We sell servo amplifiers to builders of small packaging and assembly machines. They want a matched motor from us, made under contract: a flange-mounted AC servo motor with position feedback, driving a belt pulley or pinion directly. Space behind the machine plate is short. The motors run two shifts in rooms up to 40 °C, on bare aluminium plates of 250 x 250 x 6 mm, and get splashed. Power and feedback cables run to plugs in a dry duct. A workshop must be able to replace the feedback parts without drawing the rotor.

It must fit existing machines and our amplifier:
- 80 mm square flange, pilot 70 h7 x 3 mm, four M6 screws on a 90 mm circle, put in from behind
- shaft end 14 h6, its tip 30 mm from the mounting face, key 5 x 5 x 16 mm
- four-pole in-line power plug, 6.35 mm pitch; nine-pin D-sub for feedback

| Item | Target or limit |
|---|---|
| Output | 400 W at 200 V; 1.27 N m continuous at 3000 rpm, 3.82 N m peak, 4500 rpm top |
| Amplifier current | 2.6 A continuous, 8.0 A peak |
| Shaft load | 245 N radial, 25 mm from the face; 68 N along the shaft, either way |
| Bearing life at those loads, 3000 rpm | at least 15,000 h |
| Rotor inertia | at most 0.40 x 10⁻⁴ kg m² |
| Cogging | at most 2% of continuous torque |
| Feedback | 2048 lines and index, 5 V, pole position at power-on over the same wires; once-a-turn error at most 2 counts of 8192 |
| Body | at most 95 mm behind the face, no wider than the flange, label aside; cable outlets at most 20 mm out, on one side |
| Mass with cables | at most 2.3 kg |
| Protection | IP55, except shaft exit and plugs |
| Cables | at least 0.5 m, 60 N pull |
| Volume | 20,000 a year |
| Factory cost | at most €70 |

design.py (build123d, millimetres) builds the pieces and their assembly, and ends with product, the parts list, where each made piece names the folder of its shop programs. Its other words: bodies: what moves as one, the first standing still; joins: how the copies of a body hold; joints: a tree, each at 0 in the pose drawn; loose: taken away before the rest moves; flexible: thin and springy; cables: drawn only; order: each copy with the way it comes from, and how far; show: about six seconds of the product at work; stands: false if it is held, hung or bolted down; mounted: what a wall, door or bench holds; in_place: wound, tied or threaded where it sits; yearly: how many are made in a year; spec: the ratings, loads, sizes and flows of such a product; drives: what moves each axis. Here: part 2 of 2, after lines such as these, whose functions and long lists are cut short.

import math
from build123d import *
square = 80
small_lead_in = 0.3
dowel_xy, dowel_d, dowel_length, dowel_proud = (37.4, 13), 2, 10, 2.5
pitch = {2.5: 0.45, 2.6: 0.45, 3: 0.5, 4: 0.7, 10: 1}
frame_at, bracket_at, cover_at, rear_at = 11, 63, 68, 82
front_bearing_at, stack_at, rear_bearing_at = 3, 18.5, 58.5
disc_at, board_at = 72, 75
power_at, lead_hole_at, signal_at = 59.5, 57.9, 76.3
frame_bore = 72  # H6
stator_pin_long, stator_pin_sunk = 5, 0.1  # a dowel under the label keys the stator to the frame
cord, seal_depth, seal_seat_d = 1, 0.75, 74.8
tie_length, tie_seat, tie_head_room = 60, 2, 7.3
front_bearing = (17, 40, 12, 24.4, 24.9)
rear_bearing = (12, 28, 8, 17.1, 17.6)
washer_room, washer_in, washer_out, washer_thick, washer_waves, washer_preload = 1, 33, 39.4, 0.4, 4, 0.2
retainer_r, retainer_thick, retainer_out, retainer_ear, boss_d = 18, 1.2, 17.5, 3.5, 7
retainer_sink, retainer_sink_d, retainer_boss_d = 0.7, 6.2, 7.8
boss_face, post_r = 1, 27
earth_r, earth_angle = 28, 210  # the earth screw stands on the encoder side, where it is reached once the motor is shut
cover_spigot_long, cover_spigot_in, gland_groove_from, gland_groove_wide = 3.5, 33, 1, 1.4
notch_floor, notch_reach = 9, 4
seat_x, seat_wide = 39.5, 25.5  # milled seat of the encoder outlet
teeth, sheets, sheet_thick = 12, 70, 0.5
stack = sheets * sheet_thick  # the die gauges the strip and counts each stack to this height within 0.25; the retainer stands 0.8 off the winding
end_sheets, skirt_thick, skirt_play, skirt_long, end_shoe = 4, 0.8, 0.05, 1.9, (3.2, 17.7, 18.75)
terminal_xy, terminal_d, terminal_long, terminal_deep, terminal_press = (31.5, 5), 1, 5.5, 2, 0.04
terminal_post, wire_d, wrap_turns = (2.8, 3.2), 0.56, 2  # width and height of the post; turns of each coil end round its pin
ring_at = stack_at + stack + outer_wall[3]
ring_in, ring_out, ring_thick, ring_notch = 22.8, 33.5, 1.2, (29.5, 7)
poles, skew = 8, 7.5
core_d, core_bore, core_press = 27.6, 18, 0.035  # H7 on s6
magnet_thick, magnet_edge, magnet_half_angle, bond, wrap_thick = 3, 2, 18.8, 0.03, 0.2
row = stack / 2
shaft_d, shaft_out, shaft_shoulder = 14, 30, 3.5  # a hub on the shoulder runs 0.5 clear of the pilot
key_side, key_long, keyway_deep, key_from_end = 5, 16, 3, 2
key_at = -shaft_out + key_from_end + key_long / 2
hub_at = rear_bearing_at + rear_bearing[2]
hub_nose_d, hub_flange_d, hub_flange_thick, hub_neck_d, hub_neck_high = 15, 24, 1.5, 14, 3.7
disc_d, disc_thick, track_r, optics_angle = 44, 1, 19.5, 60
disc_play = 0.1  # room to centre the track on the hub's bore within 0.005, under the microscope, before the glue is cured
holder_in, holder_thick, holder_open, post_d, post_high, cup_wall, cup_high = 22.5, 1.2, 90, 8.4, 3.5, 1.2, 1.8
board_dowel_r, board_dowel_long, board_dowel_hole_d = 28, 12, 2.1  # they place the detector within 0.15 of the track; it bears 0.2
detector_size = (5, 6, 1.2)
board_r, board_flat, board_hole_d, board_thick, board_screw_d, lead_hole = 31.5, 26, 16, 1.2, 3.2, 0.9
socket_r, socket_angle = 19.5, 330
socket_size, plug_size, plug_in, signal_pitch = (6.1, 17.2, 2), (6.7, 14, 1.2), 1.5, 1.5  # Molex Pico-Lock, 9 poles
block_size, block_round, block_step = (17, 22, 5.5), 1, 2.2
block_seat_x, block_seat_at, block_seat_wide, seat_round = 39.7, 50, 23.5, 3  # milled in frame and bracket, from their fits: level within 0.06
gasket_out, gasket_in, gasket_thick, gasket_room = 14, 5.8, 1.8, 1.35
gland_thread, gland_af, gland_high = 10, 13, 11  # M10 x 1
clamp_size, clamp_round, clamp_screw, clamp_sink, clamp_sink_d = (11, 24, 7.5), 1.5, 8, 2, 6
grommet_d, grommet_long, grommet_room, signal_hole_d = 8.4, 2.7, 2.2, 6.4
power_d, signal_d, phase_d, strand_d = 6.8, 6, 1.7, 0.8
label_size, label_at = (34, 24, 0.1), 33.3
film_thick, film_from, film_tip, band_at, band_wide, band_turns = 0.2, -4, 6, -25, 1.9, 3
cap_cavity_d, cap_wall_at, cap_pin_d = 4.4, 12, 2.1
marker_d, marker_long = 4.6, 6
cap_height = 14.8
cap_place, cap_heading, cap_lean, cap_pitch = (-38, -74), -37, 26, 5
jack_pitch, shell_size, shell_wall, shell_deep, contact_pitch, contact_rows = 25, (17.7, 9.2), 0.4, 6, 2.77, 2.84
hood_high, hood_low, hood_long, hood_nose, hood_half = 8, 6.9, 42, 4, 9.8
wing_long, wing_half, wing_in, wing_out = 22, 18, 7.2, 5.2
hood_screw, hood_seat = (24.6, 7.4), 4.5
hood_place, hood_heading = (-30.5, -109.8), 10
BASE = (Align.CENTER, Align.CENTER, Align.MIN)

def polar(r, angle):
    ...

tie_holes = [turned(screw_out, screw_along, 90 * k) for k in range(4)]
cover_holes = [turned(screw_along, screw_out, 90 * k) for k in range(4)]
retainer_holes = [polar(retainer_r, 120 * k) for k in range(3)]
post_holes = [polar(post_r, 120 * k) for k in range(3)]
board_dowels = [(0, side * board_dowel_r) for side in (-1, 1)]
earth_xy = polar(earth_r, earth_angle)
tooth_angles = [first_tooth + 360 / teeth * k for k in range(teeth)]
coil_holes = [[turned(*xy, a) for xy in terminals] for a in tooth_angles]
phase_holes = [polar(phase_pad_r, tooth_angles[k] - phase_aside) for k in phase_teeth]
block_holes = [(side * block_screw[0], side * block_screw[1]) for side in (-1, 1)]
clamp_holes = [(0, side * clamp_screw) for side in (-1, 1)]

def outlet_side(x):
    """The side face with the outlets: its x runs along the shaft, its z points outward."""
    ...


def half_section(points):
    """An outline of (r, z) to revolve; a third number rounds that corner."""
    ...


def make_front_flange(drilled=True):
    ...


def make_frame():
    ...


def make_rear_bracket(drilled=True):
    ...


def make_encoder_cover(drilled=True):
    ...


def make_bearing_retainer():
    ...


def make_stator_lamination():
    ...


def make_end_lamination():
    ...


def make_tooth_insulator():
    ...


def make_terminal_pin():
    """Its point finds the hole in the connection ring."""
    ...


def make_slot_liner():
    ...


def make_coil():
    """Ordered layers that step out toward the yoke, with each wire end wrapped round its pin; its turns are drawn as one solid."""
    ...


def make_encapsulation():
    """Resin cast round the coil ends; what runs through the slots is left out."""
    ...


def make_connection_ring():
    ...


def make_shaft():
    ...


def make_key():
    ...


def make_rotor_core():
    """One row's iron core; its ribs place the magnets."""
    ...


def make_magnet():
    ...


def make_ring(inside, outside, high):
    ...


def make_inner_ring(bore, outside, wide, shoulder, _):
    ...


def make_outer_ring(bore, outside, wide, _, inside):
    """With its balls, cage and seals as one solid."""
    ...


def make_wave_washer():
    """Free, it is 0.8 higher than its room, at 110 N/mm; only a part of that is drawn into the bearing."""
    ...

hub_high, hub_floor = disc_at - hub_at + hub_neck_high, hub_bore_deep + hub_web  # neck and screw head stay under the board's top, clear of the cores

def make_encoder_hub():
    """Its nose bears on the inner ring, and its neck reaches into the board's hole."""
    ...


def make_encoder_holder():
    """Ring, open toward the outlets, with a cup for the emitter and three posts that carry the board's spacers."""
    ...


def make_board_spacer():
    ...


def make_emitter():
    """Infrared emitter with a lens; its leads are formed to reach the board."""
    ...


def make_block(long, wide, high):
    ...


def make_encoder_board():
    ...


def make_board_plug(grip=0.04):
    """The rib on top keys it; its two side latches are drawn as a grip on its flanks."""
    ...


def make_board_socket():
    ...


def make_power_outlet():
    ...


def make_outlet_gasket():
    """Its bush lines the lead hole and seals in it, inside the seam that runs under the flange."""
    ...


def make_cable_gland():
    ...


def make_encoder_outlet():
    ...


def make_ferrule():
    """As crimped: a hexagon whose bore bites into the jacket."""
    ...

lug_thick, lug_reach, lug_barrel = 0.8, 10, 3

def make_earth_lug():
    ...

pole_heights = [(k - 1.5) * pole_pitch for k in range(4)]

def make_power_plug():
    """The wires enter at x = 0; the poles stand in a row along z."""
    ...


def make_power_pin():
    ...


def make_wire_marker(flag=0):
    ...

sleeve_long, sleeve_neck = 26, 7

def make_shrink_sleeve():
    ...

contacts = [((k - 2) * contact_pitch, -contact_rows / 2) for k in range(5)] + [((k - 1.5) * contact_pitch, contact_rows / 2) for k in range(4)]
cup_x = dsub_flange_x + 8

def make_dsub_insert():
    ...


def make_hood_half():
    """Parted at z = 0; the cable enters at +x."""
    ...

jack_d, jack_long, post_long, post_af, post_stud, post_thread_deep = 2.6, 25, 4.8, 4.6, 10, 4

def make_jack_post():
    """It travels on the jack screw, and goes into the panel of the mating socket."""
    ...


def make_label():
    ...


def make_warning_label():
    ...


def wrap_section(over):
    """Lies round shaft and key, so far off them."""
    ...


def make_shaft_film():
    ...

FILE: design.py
def make_rubber_band():
    with BuildPart() as band:
        for k in range(band_turns):
            extrude(Pos(0, 0, k * (band_wide + 0.4)) * wrap_section(film_thick + 0.9), amount=band_wide, dir=(0, 0, 1))
        extrude(wrap_section(film_thick + 0.3), amount=band_turns * (band_wide + 0.4) - 0.4, dir=(0, 0, 1))
        extrude(wrap_section(film_thick), amount=shaft_out, dir=(0, 0, 1), mode=Mode.SUBTRACT)
    return band.part


# ---------------------------------------------------------------- standard parts

socket_head, tie_thread_long = (7, 2.8, 2.5), 14  # DIN 7984 M4: diameter, height, key
pan_heads = {2.5: (5, 2.1), 2.6: (5, 2.1), 3: (5.6, 2.4)}  # ISO 7045
button_heads = {3: (5.7, 1.65, 2), 4: (7.6, 2.2, 2.5)}  # ISO 7380
lock_washers, lock_washer_thick = {3: (3.2, 7), 4: (4.3, 9)}, 0.5  # DIN 137, spring washers pressed flat


def shank(d, long):
    return [(0, -long), (0.38 * d, -long), (d / 2, 0.12 * d - long), (d / 2, 0)]


def make_socket_screw(long):
    head, high, key = socket_head
    with BuildPart() as screw:
        revolve(half_section([*shank(4, long), (head / 2, 0), (head / 2, 0.9 * high), (0.45 * head, high), (0, high)]), Axis.Z)
        with BuildSketch(Plane.XY.offset(high)):
            RegularPolygon(key / 2, 6, major_radius=False)
        extrude(amount=-0.55 * high, mode=Mode.SUBTRACT)
    return screw.part


def make_pan_screw(d, long):
    head, high = pan_heads[d]
    with BuildPart() as screw:
        revolve(half_section([*shank(d, long), (head / 2, 0), (head / 2, high, 0.55 * high), (0, high)]), Axis.Z)
        with BuildSketch(Plane.XY.offset(high)):
            Rectangle(d, d / 4)
            Rectangle(d / 4, d)
        extrude(amount=-0.55 * high, mode=Mode.SUBTRACT)
    return screw.part


def make_button_screw(d, long):
    head, high, key = button_heads[d]
    with BuildPart() as screw:
        revolve(half_section([*shank(d, long), (head / 2, 0), (head / 2, 0.25), (0.3 * head, high, 2), (0, high)]), Axis.Z)
        with BuildSketch(Plane.XY.offset(high)):
            RegularPolygon(key / 2, 6, major_radius=False)
        extrude(amount=-1, mode=Mode.SUBTRACT)
    return screw.part


def make_nut():
    with BuildPart() as nut:  # ISO 4032 M2.5
        with BuildSketch():
            RegularPolygon(2.5, 6, major_radius=False)
        extrude(amount=2)
        Hole(2.5 / 2)
    return nut.part


def make_dowel(long):
    with BuildPart() as dowel:
        Cylinder(dowel_d / 2, long, align=BASE)
        chamfer(dowel.edges().filter_by(GeomType.CIRCLE), 0.2)
    return dowel.part


def make_o_ring(bore):
    with BuildPart() as ring:
        Torus((bore + cord) / 2, cord / 2)
    return ring.part


# ---------------------------------------------------------------- places

motor = Location(Plane(origin=(0, 0, square / 2), x_dir=(0, 1, 0), z_dir=(1, 0, 0)))
over = Rot(180, 0, 0)
along_x = Rot(0, 90, 0)


def at(station, xy=(0, 0), angle=0):
    return motor * Pos(*xy, station) * Rot(0, 0, angle)


power_side = at(power_at) * Location(outlet_side(block_seat_x))
signal_side = at(signal_at) * Location(outlet_side(seat_x))
optics_xy = polar(track_r, optics_angle)
board_top = board_at + board_thick
lug_place = at(cover_at, earth_xy, earth_angle - 102)
socket_place = at(board_top, polar(socket_r, socket_angle), socket_angle + 90)
end_rows = [*range(end_sheets), *range(sheets - end_sheets, sheets)]
cap_turn = Rot(0, 0, cap_heading) * Rot(0, cap_pitch, 0) * Rot(-cap_lean, 0, 0)
cap = Pos(*cap_place, cap_height) * cap_turn
hood = Pos(*hood_place, hood_high) * Rot(0, 0, hood_heading)
sleeve = Location(Plane(origin=(-20.5, -80, 9), z_dir=(24, -7.2, -4)))

if __name__ == "__main__":
    lamination, insulator, liner, coil = make_stator_lamination(), make_tooth_insulator(), make_slot_liner(), make_coil()
    core, magnet, dowel, frame_seal = make_rotor_core(), make_magnet(), make_dowel(dowel_length), make_o_ring(frame_bore)
    end_lamination, terminal_pin, board_dowel, spacer = make_end_lamination(), make_terminal_pin(), make_dowel(board_dowel_long), make_board_spacer()
    resin, small_washer = make_encapsulation(), make_ring(*lock_washers[3], lock_washer_thick)
    tie_screw, cover_screw, retainer_screw = make_socket_screw(tie_length), make_button_screw(3, 16), make_button_screw(3, 10)
    board_screw, block_fixing, clamp_fixing = make_pan_screw(3, 12), make_pan_screw(2.5, 6), make_pan_screw(3, 10)
    power_pin, marker, hood_half_shell = make_power_pin(), make_wire_marker(), make_hood_half()
    jack_screw, jack_post, hood_fixing, hood_nut = make_pan_screw(jack_d, jack_long), make_jack_post(), make_pan_screw(2.5, 12), make_nut()
    stack_middle = stack_at + stack / 2
    assembly = Compound(children=[
        at(frame_at) * make_frame(),  # Frame-1
        at(0) * make_front_flange(),  # Front flange-1
        at(bracket_at) * make_rear_bracket(),  # Rear bracket-1
        at(cover_at) * make_encoder_cover(),  # Encoder cover-1
        *[at(z) * frame_seal for z in (frame_at + seal_depth / 2, bracket_at - seal_depth / 2)],  # Frame seal
        at(cover_at + gland_groove_from + gland_groove_wide / 2) * make_o_ring(frame_bore - seal_depth - cord),  # Cover seal-1
        *[at(z, dowel_xy) * dowel for z in (frame_at + dowel_proud - dowel_length, bracket_at - dowel_proud)],  # Dowel
        *[at(bracket_at + tie_seat, xy) * tie_screw for xy in tie_holes],  # Tie screw
        *[at(cover_at + notch_floor, xy) * cover_screw for xy in cover_holes],  # Cover screw
        *[at(stack_at + k * sheet_thick, angle=a) * lamination for a in tooth_angles for k in range(end_sheets, sheets - end_sheets)],  # Stator lamination
        *[at(stack_at + k * sheet_thick, angle=a) * end_lamination for a in tooth_angles for k in end_rows],  # End lamination
        at(label_at, (0, square / 2 - stator_pin_sunk)) * Rot(90, 0, 0) * make_dowel(stator_pin_long),  # Stator pin-1
        *[place * insulator for a in tooth_angles for place in (at(stack_at, angle=a) * over, at(stack_at + stack, angle=a))],  # Tooth insulator
        *[at(stack_at + stack + terminal_post[1] - terminal_deep, xy) * terminal_pin for pair in coil_holes for xy in pair],  # Terminal pin
        *[at(stack_middle, angle=a) * side * liner for a in tooth_angles for side in (Pos(), over)],  # Slot liner
        *[at(stack_middle, angle=a) * coil for a in tooth_angles],  # Coil
        at(stack_at) * over * resin,  # Front encapsulation-1
        at(stack_at + stack) * resin,  # Rear encapsulation-1
        at(ring_at) * make_connection_ring(),  # Connection ring-1
        at(0) * make_shaft(),  # Shaft-1
        at(key_at, (0, shaft_d / 2 - keyway_deep)) * make_key(),  # Key-1
        *[at(stack_at + k * row, angle=k * skew) * core for k in range(2)],  # Rotor core
        *[at(stack_at + k * row, angle=k * skew + 360 / poles * n) * magnet for k in range(2) for n in range(poles)],  # Magnet
        at(stack_at) * make_ring(core_d + 2 * magnet_thick, core_d + 2 * (magnet_thick + wrap_thick), stack),  # Magnet wrap-1
        at(front_bearing_at) * make_inner_ring(*front_bearing),  # Front bearing inner ring-1
        at(front_bearing_at) * make_outer_ring(*front_bearing),  # Front bearing outer ring-1
        at(front_bearing_at - washer_room) * make_wave_washer(),  # Wave washer-1
        at(rear_bearing_at) * make_inner_ring(*rear_bearing),  # Rear bearing inner ring-1
        at(rear_bearing_at) * make_outer_ring(*rear_bearing),  # Rear bearing outer ring-1
        at(rear_bearing_at - retainer_thick) * make_bearing_retainer(),  # Bearing retainer-1
        *[at(cover_at - retainer_sink, xy) * retainer_screw for xy in retainer_holes],  # Retainer screw
        lug_place * make_earth_lug(),  # Earth lug-1
        lug_place * Pos(0, 0, lug_thick) * small_washer,  # Earth washer-1
        lug_place * Pos(0, 0, lug_thick + lock_washer_thick) * make_button_screw(3, 5),  # Earth screw-1
        at(hub_at) * make_encoder_hub(),  # Encoder hub-1
        at(hub_at + hub_floor) * make_ring(*lock_washers[4], lock_washer_thick),  # Hub washer-1
        at(hub_at + hub_floor + lock_washer_thick) * make_button_screw(4, 10),  # Hub screw-1
        at(disc_at) * make_ring(hub_neck_d + disc_play, disc_d, disc_thick),  # Code disc-1
        at(cover_at) * make_encoder_holder(),  # Encoder holder-1
        *[at(cover_at, xy) * spacer for xy in post_holes],  # Board spacer
        *[at(bracket_at + boss_face, xy) * board_dowel for xy in board_dowels],  # Board dowel
        at(cover_at + holder_thick, optics_xy, optics_angle) * make_emitter(),  # Emitter-1
        at(board_at - detector_size[2], optics_xy, optics_angle) * make_block(*detector_size),  # Detector-1
        at(board_at) * make_encoder_board(),  # Encoder board-1
        *[at(board_top, xy) * small_washer for xy in post_holes],  # Board washer
        *[at(board_top + lock_washer_thick, xy) * board_screw for xy in post_holes],  # Board screw
        socket_place * make_board_socket(),  # Board socket-1
        socket_place * Pos(plug_in, 0, socket_size[2] / 2) * make_board_plug(),  # Board plug-1
        power_side * make_power_outlet(),  # Power outlet-1
        power_side * make_outlet_gasket(),  # Outlet gasket-1
        *[power_side * Pos(*xy, block_size[2] - block_step) * block_fixing for xy in block_holes],  # Power outlet screw
        power_side * Pos(0, 0, block_size[2]) * make_cable_gland(),  # Cable gland-1
        signal_side * make_encoder_outlet(),  # Encoder outlet-1
        signal_side * Pos(0, 0, -grommet_room) * make_ring(signal_d, grommet_d, grommet_long),  # Grommet-1
        signal_side * make_ferrule(),  # Ferrule-1
        *[signal_side * Pos(*xy, clamp_size[2] - clamp_sink) * clamp_fixing for xy in clamp_holes],  # Encoder outlet screw
        cap * make_power_plug(),  # Power plug-1
        *[cap * Pos(-cap_wall_at, 0, z) * along_x * power_pin for z in pole_heights],  # Power pin
        *[cap * Pos(0.5, 0, z) * marker for z in pole_heights[:3]],  # Wire marker
        cap * Pos(0.5, 0, pole_heights[3]) * make_wire_marker(flag=11),  # Earth marker-1
        sleeve * make_shrink_sleeve(),  # Shrink sleeve-1
        hood * make_dsub_insert(),  # D-sub insert-1
        *[hood * side * hood_half_shell for side in (over, Pos())],  # Hood half
        *[hood * Pos(hood_screw[0], side * hood_screw[1], -hood_seat) * over * hood_fixing for side in (-1, 1)],  # Hood screw
        *[hood * Pos(hood_screw[0], side * hood_screw[1], hood_seat) * hood_nut for side in (-1, 1)],  # Hood nut
        *[hood * Pos(wing_long, side * jack_pitch / 2) * along_x * jack_screw for side in (-1, 1)],  # Jack screw
        *[hood * Pos(-post_long, side * jack_pitch / 2) * along_x * jack_post for side in (-1, 1)],  # Jack post
        at(label_at, (0, square / 2)) * Rot(-90, 0, 0) * make_label(),  # Label-1
        at(rear_at) * make_warning_label(),  # Warning label-1
        at(0) * make_shaft_film(),  # Shaft film-1
        at(band_at) * make_rubber_band(),  # Rubber band-1
    ])


def copies(name, count, first=1):
    return [f"{name}-{k}" for k in range(first, first + count)]


def spot(place, x=0, y=0, z=0):
    return tuple((place * Pos(x, y, z)).position)


def cable(d, finish, points, start=None, end=None):
    """A cable of the fixed body that runs smoothly through the points."""
    p = [Vector(q) for q in points]
    ways = [((b - a).normalized() + (c - b).normalized()).normalized() for a, b, c in zip(p, p[1:], p[2:])]
    ways = [Vector(start or p[1] - p[0]).normalized(), *ways, Vector(end or p[-1] - p[-2]).normalized()]
    return {"d": d, "finish": finish, "through": [["stator", [round(v, 2) for v in q], [round(v, 3) for v in w]] for q, w in zip(p, ways)]}


def inside(r, angle, station):
    return spot(at(station, polar(r, angle)))


outward = (0, -1, 0)
jacket_in = 5.5  # the encoder cable's jacket ends so far inside the outlet's seat
cap_way, hood_way = (Vector(spot(place, x=1)) - place.position for place in (cap, hood))
sleeve_way = Vector(spot(sleeve, z=1)) - sleeve.position
power_route = [
    spot(power_side, z=block_size[2] - 2), spot(power_side, z=block_size[2] + gland_high), (59, -65, 36.5), (56, -69.5, 26), (51, -70.5, 15), (40, -71.5, 6.5), (23.5, -72, 3.5),
    (6.5, -68, 3.5), (-10, -61.5, 3.5), (-25, -54, 3.5), (-38, -44.5, 3.5), (-50, -30.5, 3.5), (-60, -14.5, 3.5), (-64.5, 5.5, 3.5), (-61.5, 31.5, 3.5), (-51.5, 57.5, 3.5),
    (-37, 80.5, 3.5), (-17.5, 94, 3.5), (4.5, 98, 3.5), (25, 96, 3.5), (60, 85, 3.5), (95, 62, 3.5), (117, 32, 3.5), (124, 2.5, 3.5), (122, -18, 4.5), (112, -43, 8.5),
    (99, -65, 10.5), (82, -81, 9), (68, -88.5, 4.5), (50, -93.5, 3.5), (33.5, -93.5, 3.5), (18, -91, 3.5), spot(sleeve, z=sleeve_long), spot(sleeve, z=sleeve_neck + 1)]
signal_route = [
    spot(signal_side, z=-jacket_in), spot(signal_side, z=clamp_size[2]), (73.5, -58, 39.5), (66.5, -69.5, 35.5), (57.5, -76, 30), (46, -76, 23), (29.5, -72, 16), (7.5, -66.5, 11.5),
    (-9.5, -61.5, 10), (-27.5, -53, 10), (-41, -43, 10), (-49, -29, 10), (-54.5, -9.5, 7.5), (-56, 15.5, 4.5), (-52, 42, 3), (-41.5, 63.5, 3), (-26.5, 79.5, 3), (-3.5, 89, 3),
    (19, 90, 3), (55, 78, 3), (87, 53, 3), (105, 18, 3), (110.5, -20.5, 3), (110, -39.5, 3), (104.5, -63, 3), (99, -79.5, 3), (92.5, -89, 4), (82, -93, 6.5), (60, -96, 10),
    (41, -99, 10), (26, -100, 8.5), spot(hood, hood_long), spot(hood, hood_screw[0] + 4)]

# Power cores in the order of the plug's pins: U, V, W, earth
core_colours = ["red plastic", "white plastic", "blue plastic", "green plastic"]
core_lanes = [(-0.9, -0.9), (0.9, -0.9), (0.9, 0.9), (-0.9, 0.9)]
lead_at = ring_at + ring_thick + 1  # the cores lie on the connection ring
hole_lanes = [(1.75, -0.88), (0.35, -2), (1.75, 0.88), (0.35, 2)]
through_wall = [[spot(at(lead_hole_at + a, (-x, b))) for x in (frame_bore / 2, square / 2 + block_size[2] - 2)] for a, b in hole_lanes]
lead_routes = [  # the phase cores are short, and their solder and the bush keep them inside the bracket's spigot
    [spot(at(lead_at, phase_holes[0])), inside(24.3, 213, lead_at + 0.4), inside(23.8, 197, lead_at + 0.8), inside(27, 186.5, lead_at + 0.9), inside(31.5, 182, lead_at + 0.5)],
    [spot(at(lead_at - 0.1, phase_holes[1])), inside(30.2, 186.5, lead_at - 0.1)],
    [spot(at(lead_at, phase_holes[2])), inside(28.4, 173.5, lead_at + 0.1), inside(31.5, 178, lead_at - 0.1)],
    [spot(lug_place, lug_reach - 3, 0, lug_barrel / 2), spot(lug_place, lug_reach + 1, 0, lug_barrel / 2), inside(earth_r, 178, cover_at), inside(29.3, 173.8, bracket_at + 2),
     inside(31.9, 174.5, lead_at + 0.5)]]

# Encoder cores in the order of the D-sub's pins: A, /A, B, /B, Z, /Z, 0 V, +5 V, frame
strand_colours = ["blue plastic", "dark blue plastic", "yellow plastic", "#a08a10 plastic", "green plastic", "dark green plastic", "grey plastic", "red plastic", "orange plastic"]
strand_lanes = [((1 - k // 3) * 1.2, (k % 3 - 1) * 1.2) for k in range(9)]
# The cores run round the hub, with slack to lift the cover by 30 and reach the plug: x, y, station, the way across them, their pitch
strand_bow = [(8, -19, 78, 115, 1.2), (-2, -19.5, 78.7, 78, 0.9), (-12, -13.5, 78.7, 45, 0.9), (-19.5, -4.5, 78.7, 52, 0.9), (-26.5, -0.8, 77.8, 80, 0.85)]
plug_way = socket_place.position - Vector(spot(socket_place, x=1))

# Supply and circuit; amplifier, contactor and stop button stand in the machine's cabinet.
#   Three phases, 200 V, 2.6 A (8 A peak), from the amplifier: power plug pins 1 to 3, cores of 0.5 mm2, connection ring, four coils a phase in star.
#   Earth: power plug pin 4, green core, through the window of the rear bracket to a lug on its bare face.
#   +5 V, 0.15 A, from the amplifier: D-sub pins 8 and 7, board plug, encoder board, emitter and detector.
#   A, B and index return to the amplifier's receivers as three pairs, D-sub pins 1 to 6; pin 9 is the frame.
#   At power-on the pairs are open for 0.02 s, then carry the pole tracks U, V and W for 0.3 s. All parts on the board bear 125 C, its plug 105 C.
#   There is no brake, fan, fuse or thermistor. The winding hangs on the amplifier's bridge, not on the mains: the cabinet's breaker and the amplifier's
#   overload trip guard it. The stop button drops the contactor, and the amplifier shorts the phases.
# Cores are drawn only where the jacket is stripped
cables = [
    cable(power_d, "black rubber", power_route, outward),
    cable(signal_d, "black rubber", signal_route, outward),
    *[cable(phase_d, colour, route + wall, end=outward) for colour, route, wall in zip(core_colours, lead_routes, through_wall)],
    *[cable(phase_d, colour, [spot(sleeve, *lane, sleeve_neck + 1), spot(sleeve, *lane, 0), spot(cap, 0.5 + marker_long, 0, z), spot(cap, 3 - cap_wall_at, 0, z)], end=-cap_way)
      for colour, lane, z in zip(core_colours, core_lanes, pole_heights)],
    *[cable(strand_d, colour, [spot(socket_place, plug_in - plug_size[0], (4 - k) * signal_pitch, socket_size[2] / 2),
                               *[spot(at(z, (x, y), across), (4 - k) * apart) for x, y, z, across, apart in strand_bow], spot(signal_side, v, u, -jacket_in)], plug_way, outward)
      for k, (colour, (u, v)) in enumerate(zip(strand_colours, strand_lanes))],
    *[cable(strand_d, colour, [spot(hood, hood_screw[0] + 4, *lane), spot(hood, cup_x, *contact)], -hood_way, -hood_way)
      for colour, lane, contact in zip(strand_colours, strand_lanes, contacts)]]

middle_sheets = sheets - 2 * end_sheets
stacks = [[*copies("End lamination", end_sheets, 1 + 2 * k * end_sheets), *copies("Stator lamination", middle_sheets, 1 + k * middle_sheets),
           *copies("End lamination", end_sheets, 1 + (2 * k + 1) * end_sheets)] for k in range(teeth)]
front, rear, up, side_out = [-1, 0, 0], [1, 0, 0], [0, 0, 1], list(outward)


def segment_steps(k):
    """The die stacks the sheets and locks them as it blanks them; the stack is then insulated, pinned and wound."""
    across = [Vector(spot(at(0, angle=tooth_angles[k]), y=side)) - motor.position for side in (1, -1)]
    return {"group": f"segment {k + 1}", "steps": [
        {"put": stacks[k][:1]},
        *[{"put": [sheet], "from": rear, "travel": 2} for sheet in stacks[k][1:]],
        {"put": [f"Tooth insulator-{2 * k + 1}"], "from": front, "travel": 6},
        {"put": [f"Tooth insulator-{2 * k + 2}"], "from": rear, "travel": 6},
        {"put": copies("Terminal pin", 2, 2 * k + 1), "from": rear, "travel": 6},
        *[{"put": [f"Slot liner-{2 * k + 1 + n}"], "from": list(way), "travel": 10} for n, way in enumerate(across)],
        {"put": [f"Coil-{k + 1}"], "in_place": "wound"}]}


def thread(d, start, end, male=False):
    return {"male": male, "d": d, "pitch": pitch[d], "from": list(start), "to": list(end)}


black, black_plastic, nickel = "black paint", "black plastic", "#b5aa98 metal"
product = {
    "name": "AC servo motor, 400 W, with cables",
    "yearly": 20000,
    "pieces": {
        "Frame": {"folder": "frame", "material": "aluminium 6063-T6", "finish": black},
        # mounting face, pilot, seats and joint faces are masked and stay bright, so the housing is earthed throughout; one finish a piece
        "Front flange": {"folder": "front_flange", "material": "aluminium A380", "finish": black},
        "Rear bracket": {"folder": "rear_bracket", "material": "aluminium A380", "finish": black},
        "Encoder cover": {"folder": "encoder_cover", "material": "aluminium A380", "finish": black},
        "Stator lamination": {"folder": "stator_lamination", "material": "electrical steel M400-50A", "finish": "steel"},
        "End lamination": {"folder": "end_lamination", "material": "electrical steel M400-50A", "finish": "steel"},
        "Tooth insulator": {"folder": "tooth_insulator", "material": "PBT-GF30 V0", "finish": "#e6e0cc plastic"},
        "Connection ring": {"folder": "connection_ring", "material": "FR4", "finish": "green plastic"},
        "Shaft": {"folder": "shaft", "material": "steel C45", "finish": "steel"},
        "Rotor core": {"folder": "rotor_core", "material": "sintered steel", "finish": "steel"},
        "Bearing retainer": {"folder": "bearing_retainer", "material": "steel DC01", "finish": "zinc steel"},
        "Encoder hub": {"folder": "encoder_hub", "material": "brass C360", "finish": "brass"},
        "Encoder holder": {"folder": "encoder_holder", "material": "PBT-GF30", "finish": black_plastic},
        "Encoder board": {"folder": "encoder_board", "material": "FR4", "finish": "green plastic"},
        "Power outlet": {"folder": "power_outlet", "material": "PBT-GF30 V0", "finish": black_plastic},
        "Encoder outlet": {"folder": "encoder_outlet", "material": "PBT-GF30 V0", "finish": black_plastic},
        "Outlet gasket": {"folder": "outlet_gasket", "material": "rubber NBR", "finish": "black rubber"},
        "Slot liner": {"bought": "slot liner, aramid paper 0.25, folded, 34.6 long", "material": "aramid paper", "finish": "#f0e8d0 plastic", "grams": 0.13, "flexible": True},
        "Coil": {"bought": "enamelled copper winding wire 0.56, 70 turns of the stator, 2.6 A", "material": "copper", "finish": "copper", "grams": 15},
        "Terminal pin": {"bought": "bobbin terminal pin 1 x 5.5, barbed, tinned, 10 A", "material": "phosphor bronze", "finish": "tin", "grams": 0.04},
        "Front encapsulation": {"bought": "filled epoxy potting resin, class B", "material": "epoxy", "finish": "#3a3028 plastic", "grams": 11},
        "Rear encapsulation": {"bought": "filled epoxy potting resin, class B, lead end", "material": "epoxy", "finish": "#3a3028 plastic", "grams": 11},
        "Magnet": {"bought": "rotor arc magnet, NdFeB N42UH, 3 x 10 x 17.5", "material": "NdFeB", "finish": "nickel", "grams": 3.5},
        "Magnet wrap": {"bought": "glass banding tape with epoxy, 0.2 x 35", "material": "glass fibre", "finish": "#c8c090 plastic", "grams": 1.3},
        "Front bearing inner ring": {"bought": "BEARING 6203"},
        "Front bearing outer ring": {"bought": "BEARING 6203"},
        "Rear bearing inner ring": {"bought": "BEARING 6001"},
        "Rear bearing outer ring": {"bought": "BEARING 6001"},
        "Wave washer": {"bought": "wave spring washer 33 x 39.4 x 0.4, four waves, 1.8 high, 88 N at 1.0", "material": "spring steel", "finish": "blackened steel", "grams": 1.2, "flexible": True},
        "Key": {"bought": "parallel key 5 x 5 x 16, JIS B 1301", "material": "steel C45", "finish": "steel", "grams": 2.9},
        "Frame seal": {"bought": "ORING 72x1", "material": "rubber NBR"},
        "Cover seal": {"bought": "ORING 70x1", "material": "rubber NBR"},
        "Dowel": {"bought": "ISO2338 2x10"},
        "Stator pin": {"bought": "ISO2338 2x5"},
        "Board dowel": {"bought": "ISO2338 2x12"},
        "Tie screw": {"bought": "low-head cap screw DIN 7984 M4 x 60, 8.8", "material": "bolt steel 23MnB4", "finish": "blackened steel", "grams": 6.3,
                      "threads": [thread(4, (0, 0, tie_thread_long - tie_length), (0, 0, -tie_length), male=True)]},
        "Cover screw": {"bought": "ISO7380 M3x16", "finish": "blackened steel"},
        "Retainer screw": {"bought": "ISO7380 M3x10"},
        "Earth lug": {"bought": "ring terminal M3, 0.5 mm2, for the earth wire", "material": "copper", "finish": "tin", "grams": 0.4},
        "Earth washer": {"bought": "DIN137 M3"},
        "Earth screw": {"bought": "ISO7380 M3x5"},
        "Hub washer": {"bought": "DIN137 M4"},
        "Hub screw": {"bought": "ISO7380 M4x10"},
        "Code disc": {"bought": "encoder code disc, chromed glass 44 x 1, 2048 lines, index and 8-pole tracks", "material": "glass", "finish": "clear", "grams": 3.5},
        "Emitter": {"bought": "infrared encoder emitter with lens, 850 nm, 20 mA, -40 to 125 C", "material": "epoxy", "finish": "clear", "grams": 0.1},
        # A and B come from interleaved cells, so their quarter pitch lies in the chip and doesn't hang on its place
        "Detector": {"bought": "encoder phased photodiode array with slit mask and amplifiers, six complementary pairs, 400 kHz, 5 V, -40 to 125 C",
                     "material": "epoxy", "finish": black_plastic, "grams": 0.1},
        "Board spacer": {"bought": "spacer sleeve 3.2 x 6 x 7, knurled, length within 0.05", "material": "brass C360", "finish": "nickel", "grams": 1.2},
        "Board washer": {"bought": "DIN137 M3"},
        "Board screw": {"bought": "ISO7045 M3x12"},
        "Board socket": {"bought": "socket Molex Pico-Lock 504050-0991, 9 poles, 105 C", "material": "PA6", "finish": black_plastic, "grams": 0.3},
        "Board plug": {"bought": "plug Molex Pico-Lock 504051-0901, 9 poles, keyed, latching, 105 C", "material": "PA6", "finish": black_plastic, "grams": 0.15},
        "Power outlet screw": {"bought": "ISO7045 M2.5x6", "finish": "blackened steel"},
        "Encoder outlet screw": {"bought": "ISO7045 M3x10", "finish": "blackened steel"},
        "Cable gland": {"bought": "cable gland M10 x 1, short, for cables of 5 to 7, with seal and clamp, IP68", "material": "PA6", "finish": black_plastic, "grams": 2,
                        "threads": [thread(gland_thread, (0, 0, 0), (0, 0, gasket_room + small_lead_in - block_size[2]), male=True)]},
        "Ferrule": {"bought": "crimp ferrule for a 6 mm cable, hexagon 8.5 x 4, strain relief", "material": "brass C260", "finish": "tin", "grams": 1.3},
        "Grommet": {"bought": "sealing grommet 6 x 8.4 x 2.7", "material": "rubber NBR", "finish": "black rubber", "grams": 0.1},
        "Power plug": {"bought": "plug housing, Universal MATE-N-LOK cap, 4 poles, 600 V 15 A", "material": "PA6 V0", "finish": "#f2eedc plastic", "grams": 5},
        "Power pin": {"bought": "crimp pin, Universal MATE-N-LOK, 15 A", "material": "brass C260", "finish": "tin", "grams": 0.4},
        "Wire marker": {"bought": "wire marker tag, wrapped", "material": "card", "finish": "#d2ab6c plastic", "grams": 0.05},
        "Earth marker": {"bought": "wire marker tag with flag", "material": "card", "finish": "#d2ab6c plastic", "grams": 0.06},
        "Shrink sleeve": {"bought": "heat-shrink sleeve 9 / 4.5 x 26", "material": "LDPE", "finish": "black rubber", "grams": 0.4},
        "D-sub insert": {"bought": "D-sub plug DE-9, 9 pins, solder cups", "material": "steel DC01", "finish": "nickel", "grams": 6},
        "Hood half": {"bought": "D-sub hood half, size E, plated, with strain relief ribs for a 6 mm cable", "material": "zinc", "finish": nickel, "grams": 24},
        "Hood screw": {"bought": "ISO7045 M2.5x12", "finish": "nickel"},
        "Hood nut": {"bought": "ISO4032 M2.5", "finish": "nickel"},
        "Jack screw": {"bought": "D-sub jack screw M2.6 x 25", "material": "steel C10C", "finish": "nickel", "grams": 1.2,
                       "threads": [thread(jack_d, (0, 0, -wing_long + 1), (0, 0, -jack_long), male=True)]},
        "Jack post": {"bought": "D-sub jack post M2.6, hexagon 4.8 long, with stud", "material": "brass C360", "finish": "nickel", "grams": 0.9,
                      "threads": [thread(jack_d, (0, 0, post_long), (0, 0, post_long - post_thread_deep))]},
        "Label": {"bought": "self-adhesive rating label 34 x 24", "material": "PET", "finish": "white plastic", "grams": 0.1},
        "Warning label": {"bought": "self-adhesive hot-surface warning sign ISO 7010-W017, side 25, for 120 C", "material": "PET", "finish": "yellow plastic", "grams": 0.04},
        "Shaft film": {"bought": "rust-proofing film, wrapped for shipping", "material": "LDPE", "finish": "clear", "grams": 0.5, "flexible": True},
        "Rubber band": {"bought": "rubber band, three turns", "material": "rubber NR", "finish": "#d9962e rubber", "grams": 0.3},
    },
    "bodies": {
        "stator": ["Frame-1"],
        "rotor": ["Shaft-1", "Key-1", *copies("Rotor core", 2), *copies("Magnet", 2 * poles), "Magnet wrap-1", "Front bearing inner ring-1",
                  "Rear bearing inner ring-1", "Encoder hub-1", "Hub washer-1", "Hub screw-1", "Code disc-1"],
        "shipping wrap": ["Shaft film-1", "Rubber band-1"],
    },
    "joins": [
        *[[a, b, "crimp"] for pile in stacks for a, b in zip(pile, pile[1:])],  # two dimples, each pressed into the pit of the next sheet
        *[[stacks[k - 1][sheets // 2], stacks[k][sheets // 2], "weld"] for k in range(teeth)],
        *[[pile[sheets // 2], "Frame-1", "press"] for pile in stacks[::4]],
        ["Stator pin-1", "Frame-1", "press"],
        # the resin bonds liners, insulators and coils to their tooth
        *[[f"Tooth insulator-{2 * k + 1 + n}", stacks[k][-n], "glue"] for k in range(teeth) for n in range(2)],
        *[[f"Slot liner-{2 * k + 1 + n}", f"Coil-{k + 1}", "glue"] for k in range(teeth) for n in range(2)],
        *[[f"Tooth insulator-{2 * k + 1 + n}", f"Coil-{k + 1}", "glue"] for k in range(teeth) for n in range(2)],
        *[[f"{end} encapsulation-1", coil_name, "glue"] for end in ("Front", "Rear") for coil_name in copies("Coil", teeth)],
        *[[pin, f"Tooth insulator-{k // 2 * 2 + 2}", "press"] for k, pin in enumerate(copies("Terminal pin", 2 * teeth))],
        *[[pin, other, "solder"] for k, pin in enumerate(copies("Terminal pin", 2 * teeth)) for other in (f"Coil-{k // 2 + 1}", "Connection ring-1")],
        *[[name, "Shaft-1", "press"] for name in ("Rotor core-1", "Rotor core-2", "Key-1", "Front bearing inner ring-1", "Rear bearing inner ring-1")],
        *[[name, f"Rotor core-{1 + k // poles}", "glue"] for k, name in enumerate(copies("Magnet", 2 * poles))],
        *[["Magnet wrap-1", name, "glue"] for name in copies("Magnet", 2 * poles)],
        ["Dowel-1", "Front flange-1", "press"], *[[name, "Rear bracket-1", "press"] for name in ("Dowel-2", *copies("Board dowel", 2))],  # m6 in reamed holes
        *[[name, "Encoder holder-1", "press"] for name in copies("Board spacer", 3)],
        ["Hub screw-1", "Shaft-1", "glue"],  # thread locker; tie, cover, retainer, board and outlet screws get it too
        ["Code disc-1", "Encoder hub-1", "glue"], ["Emitter-1", "Encoder holder-1", "glue"],
        *[[name, "Encoder board-1", "solder"] for name in ("Emitter-1", "Detector-1", "Board socket-1")],
        ["Board plug-1", "Board socket-1", "press"],
        *[[name, "Power plug-1", "press"] for name in copies("Power pin", 4)],  # each pin latches in its cavity by two lances
        ["Label-1", "Frame-1", "glue"], ["Warning label-1", "Encoder cover-1", "glue"], ["Rubber band-1", "Shaft film-1", "tie"],
    ],
    "joints": [
        {"name": "shaft", "type": "hinge", "on": "stator", "moves": "rotor", "at": list(spot(motor)), "axis": front},
        {"name": "unwrap", "type": "slide", "on": "rotor", "moves": "shipping wrap", "at": list(spot(at(-shaft_out))), "axis": front, "range": [0, 40], "loose": True},
    ],
    "drives": [{"joint": "shaft", "by": ["Coil-1", "Magnet-1"], "rated": 1.27, "peak": 3.82, "speed": 4500 * 6, "brake": False}],
    "cables": cables,
    "order": [
        *[segment_steps(k) for k in range(teeth)],

        {"group": "wound stator", "steps": [
            {"put": ["@segment 1"]},
            *[{"put": [f"@segment {k + 1}"], "from": rear, "travel": 48} for k in range(1, teeth)],
            {"put": ["Connection ring-1"], "from": rear, "travel": 8},
            {"put": ["Front encapsulation-1", "Rear encapsulation-1"], "in_place": "poured"}]},
        {"put": ["Frame-1"]},
        {"put": ["@wound stator"], "from": rear, "travel": 55},
        {"put": ["Stator pin-1"], "from": up, "travel": 8},
        # the stripped cores go through gland, outlet and bush, and the phases are soldered in the open frame; the gland then holds the cable,
        # and the outlet's screw stays a turn loose until the bracket is under it
        {"put": ["Outlet gasket-1"], "from": side_out, "travel": 6},
        {"put": ["Power outlet-1"], "from": side_out, "travel": 8},
        {"put": ["Power outlet screw-1"], "from": side_out, "travel": 12},
        {"put": ["Cable gland-1"], "from": side_out, "travel": 10},
        {"group": "rear end", "steps": [
            {"put": ["Rear bracket-1"]},
            {"put": ["Dowel-2", *copies("Board dowel", 2)], "from": rear, "travel": 14},
            {"put": ["Rear bearing inner ring-1", "Rear bearing outer ring-1"], "from": front, "travel": 12},
            {"put": ["Bearing retainer-1"], "from": front, "travel": 8},
            {"put": copies("Retainer screw", 3), "from": rear, "travel": 14},
            {"put": ["Frame seal-2"], "from": front, "travel": 10},
            {"put": ["Cover seal-1"], "from": rear, "travel": 8}]},
        {"group": "rotor", "steps": [
            {"put": ["Shaft-1"]},
            # the press's nest holds both cores by their ribs, 7.5 degrees apart
            {"put": ["Rotor core-1"], "from": rear, "travel": 55},
            {"put": ["Rotor core-2"], "from": rear, "travel": 40},
            *[{"put": [name], "from": list(Vector(inside(1, k // poles * skew + 360 / poles * k, 0)) - motor.position), "travel": 8} for k, name in enumerate(copies("Magnet", 2 * poles))],
            {"put": ["Magnet wrap-1"], "in_place": "wound"},
            # in the open, by a sleeve that bears on the inner ring through the bracket's lip: no force goes through the balls
            {"put": ["@rear end"], "from": rear, "travel": 16}]},
        # between centres, which keep the magnets off the teeth until the tie screws are tight; front bearing and flange wait on the front centre's quill.
        # The earth core comes through the bracket's window, and is drawn straight as the joint shuts.
        {"put": ["@rotor"], "from": rear, "travel": 96},
        {"put": ["Front bearing inner ring-1", "Front bearing outer ring-1"], "from": front, "travel": 48},  # by its inner ring, against the rear centre
        {"group": "front end", "steps": [
            {"put": ["Front flange-1"]},
            {"put": ["Dowel-1"], "from": rear, "travel": 14},
            {"put": ["Wave washer-1"], "from": rear, "travel": 15},
            {"put": ["Frame seal-1"], "from": rear, "travel": 6}]},
        {"put": ["@front end"], "from": front, "travel": 48},
        {"put": copies("Tie screw", 4), "from": rear, "travel": 75},
        {"put": ["Power outlet screw-2"], "from": side_out, "travel": 12},
        {"put": ["Earth lug-1"], "from": rear, "travel": 10},
        {"put": ["Earth washer-1"], "from": rear, "travel": 10},
        {"put": ["Earth screw-1"], "from": rear, "travel": 14},
        {"group": "light source", "steps": [
            {"put": ["Encoder holder-1"]},
            {"put": copies("Board spacer", 3), "from": rear, "travel": 8},
            {"put": ["Emitter-1"], "from": rear, "travel": 10}]},
        {"put": ["@light source"], "from": rear, "travel": 12},
        # the hub turns on a mandrel under the microscope, and the disc is pushed until its track runs true, then cured: on the shaft it is 0.015 off at most, one count
        {"group": "centred code wheel", "steps": [{"put": ["Encoder hub-1"]}, {"put": ["Code disc-1"], "from": rear, "travel": 6}]},
        {"put": ["@centred code wheel"], "from": rear, "travel": 14},
        {"group": "encoder electronics", "steps": [
            {"put": ["Encoder board-1"]},
            {"put": ["Board socket-1"], "from": rear, "travel": 5},
            {"put": ["Detector-1"], "from": front, "travel": 5}]},
        {"put": ["@encoder electronics"], "from": rear, "travel": 8},
        {"put": copies("Board washer", 3), "from": rear, "travel": 6},
        {"put": copies("Board screw", 3), "from": rear, "travel": 18},
        # phasing: direct current draws the rotor onto a pole, and the shaft is clamped there; with the board live, the forked key turns the hub
        # to the edge of track U and holds it while its screw is tightened. The screw grips with 1.5 N m; hub and disc ask 0.2 at peak torque.
        {"put": ["Hub washer-1"], "from": rear, "travel": 10},
        {"put": ["Hub screw-1"], "from": rear, "travel": 18},
        {"put": ["Board plug-1"], "path": [list(5.5 * plug_way), [6, 0, 0]]},
        # outlet, ferrule, grommet and cover are threaded on the encoder cable before its contacts go into the plug
        {"put": ["Encoder cover-1"], "from": rear, "travel": 16},
        {"put": copies("Cover screw", 4), "from": rear, "travel": 24},
        {"put": ["Grommet-1"], "from": side_out, "travel": 6},
        {"put": ["Ferrule-1"], "from": side_out, "travel": 6},
        {"put": ["Encoder outlet-1"], "from": side_out, "travel": 8},
        {"put": copies("Encoder outlet screw", 2), "from": side_out, "travel": 14},
        {"put": ["Shrink sleeve-1"], "from": list(-sleeve_way), "travel": 30},
        {"put": [*copies("Wire marker", 3), "Earth marker-1"], "in_place": "wound"},
        {"put": copies("Power pin", 4), "from": list(-cap_way), "travel": 20},
        {"put": ["Power plug-1"], "from": list(-cap_way), "travel": 30},
        {"group": "insert", "steps": [
            {"put": ["D-sub insert-1"]},
            {"put": copies("Jack screw", 2), "from": list(hood_way), "travel": 25},
            {"put": copies("Jack post", 2), "from": list(-hood_way), "travel": 18}]},
        {"group": "encoder plug", "steps": [
            {"put": ["Hood half-1"]},
            {"put": ["@insert"], "from": up, "travel": 12},
            {"put": ["Hood half-2"], "from": up, "travel": 12},
            {"put": copies("Hood nut", 2), "from": up, "travel": 8},
            {"put": copies("Hood screw", 2), "from": [0, 0, -1], "travel": 18}]},
        {"put": ["@encoder plug"], "from": up, "travel": 20},
        {"put": ["Label-1"], "from": up, "travel": 5},
        {"put": ["Warning label-1"], "from": rear, "travel": 5},
        {"put": ["Key-1"], "from": up, "travel": 8},
        {"put": ["Shaft film-1"], "from": front, "travel": 30},
        {"put": ["Rubber band-1"], "in_place": "wound"},
    ],
    "show": [
        {"move": {"unwrap": 40}, "seconds": 0.8},
        {"move": {"shaft": 90}, "seconds": 0.6},
        {"move": {"shaft": 180}, "seconds": 0.6},
        {"move": {"shaft": -180}, "seconds": 1},
        {"move": {"shaft": 1080}, "seconds": 2.2, "steady": True},
        {"move": {"shaft": 720}, "seconds": 0.8},
    ],
    "stands": False,
    "mounted": ["Front flange-1"],
    "spec": {
        "grams": 2000,
        "volts": 200,
        "watts": 400,
        "ip": 55,
        "mates": [["Front flange-1", "PCD 90"]],
        "loads": [{"on": "Shaft-1", "newtons": 245, "way": [0, 0, -1], "at": list(spot(at(-25)))},
                  {"on": "Shaft-1", "newtons": 68, "way": rear, "at": list(spot(at(-shaft_out)))},
                  {"joint": "shaft", "newton_metres": 3.82}],
    },
}
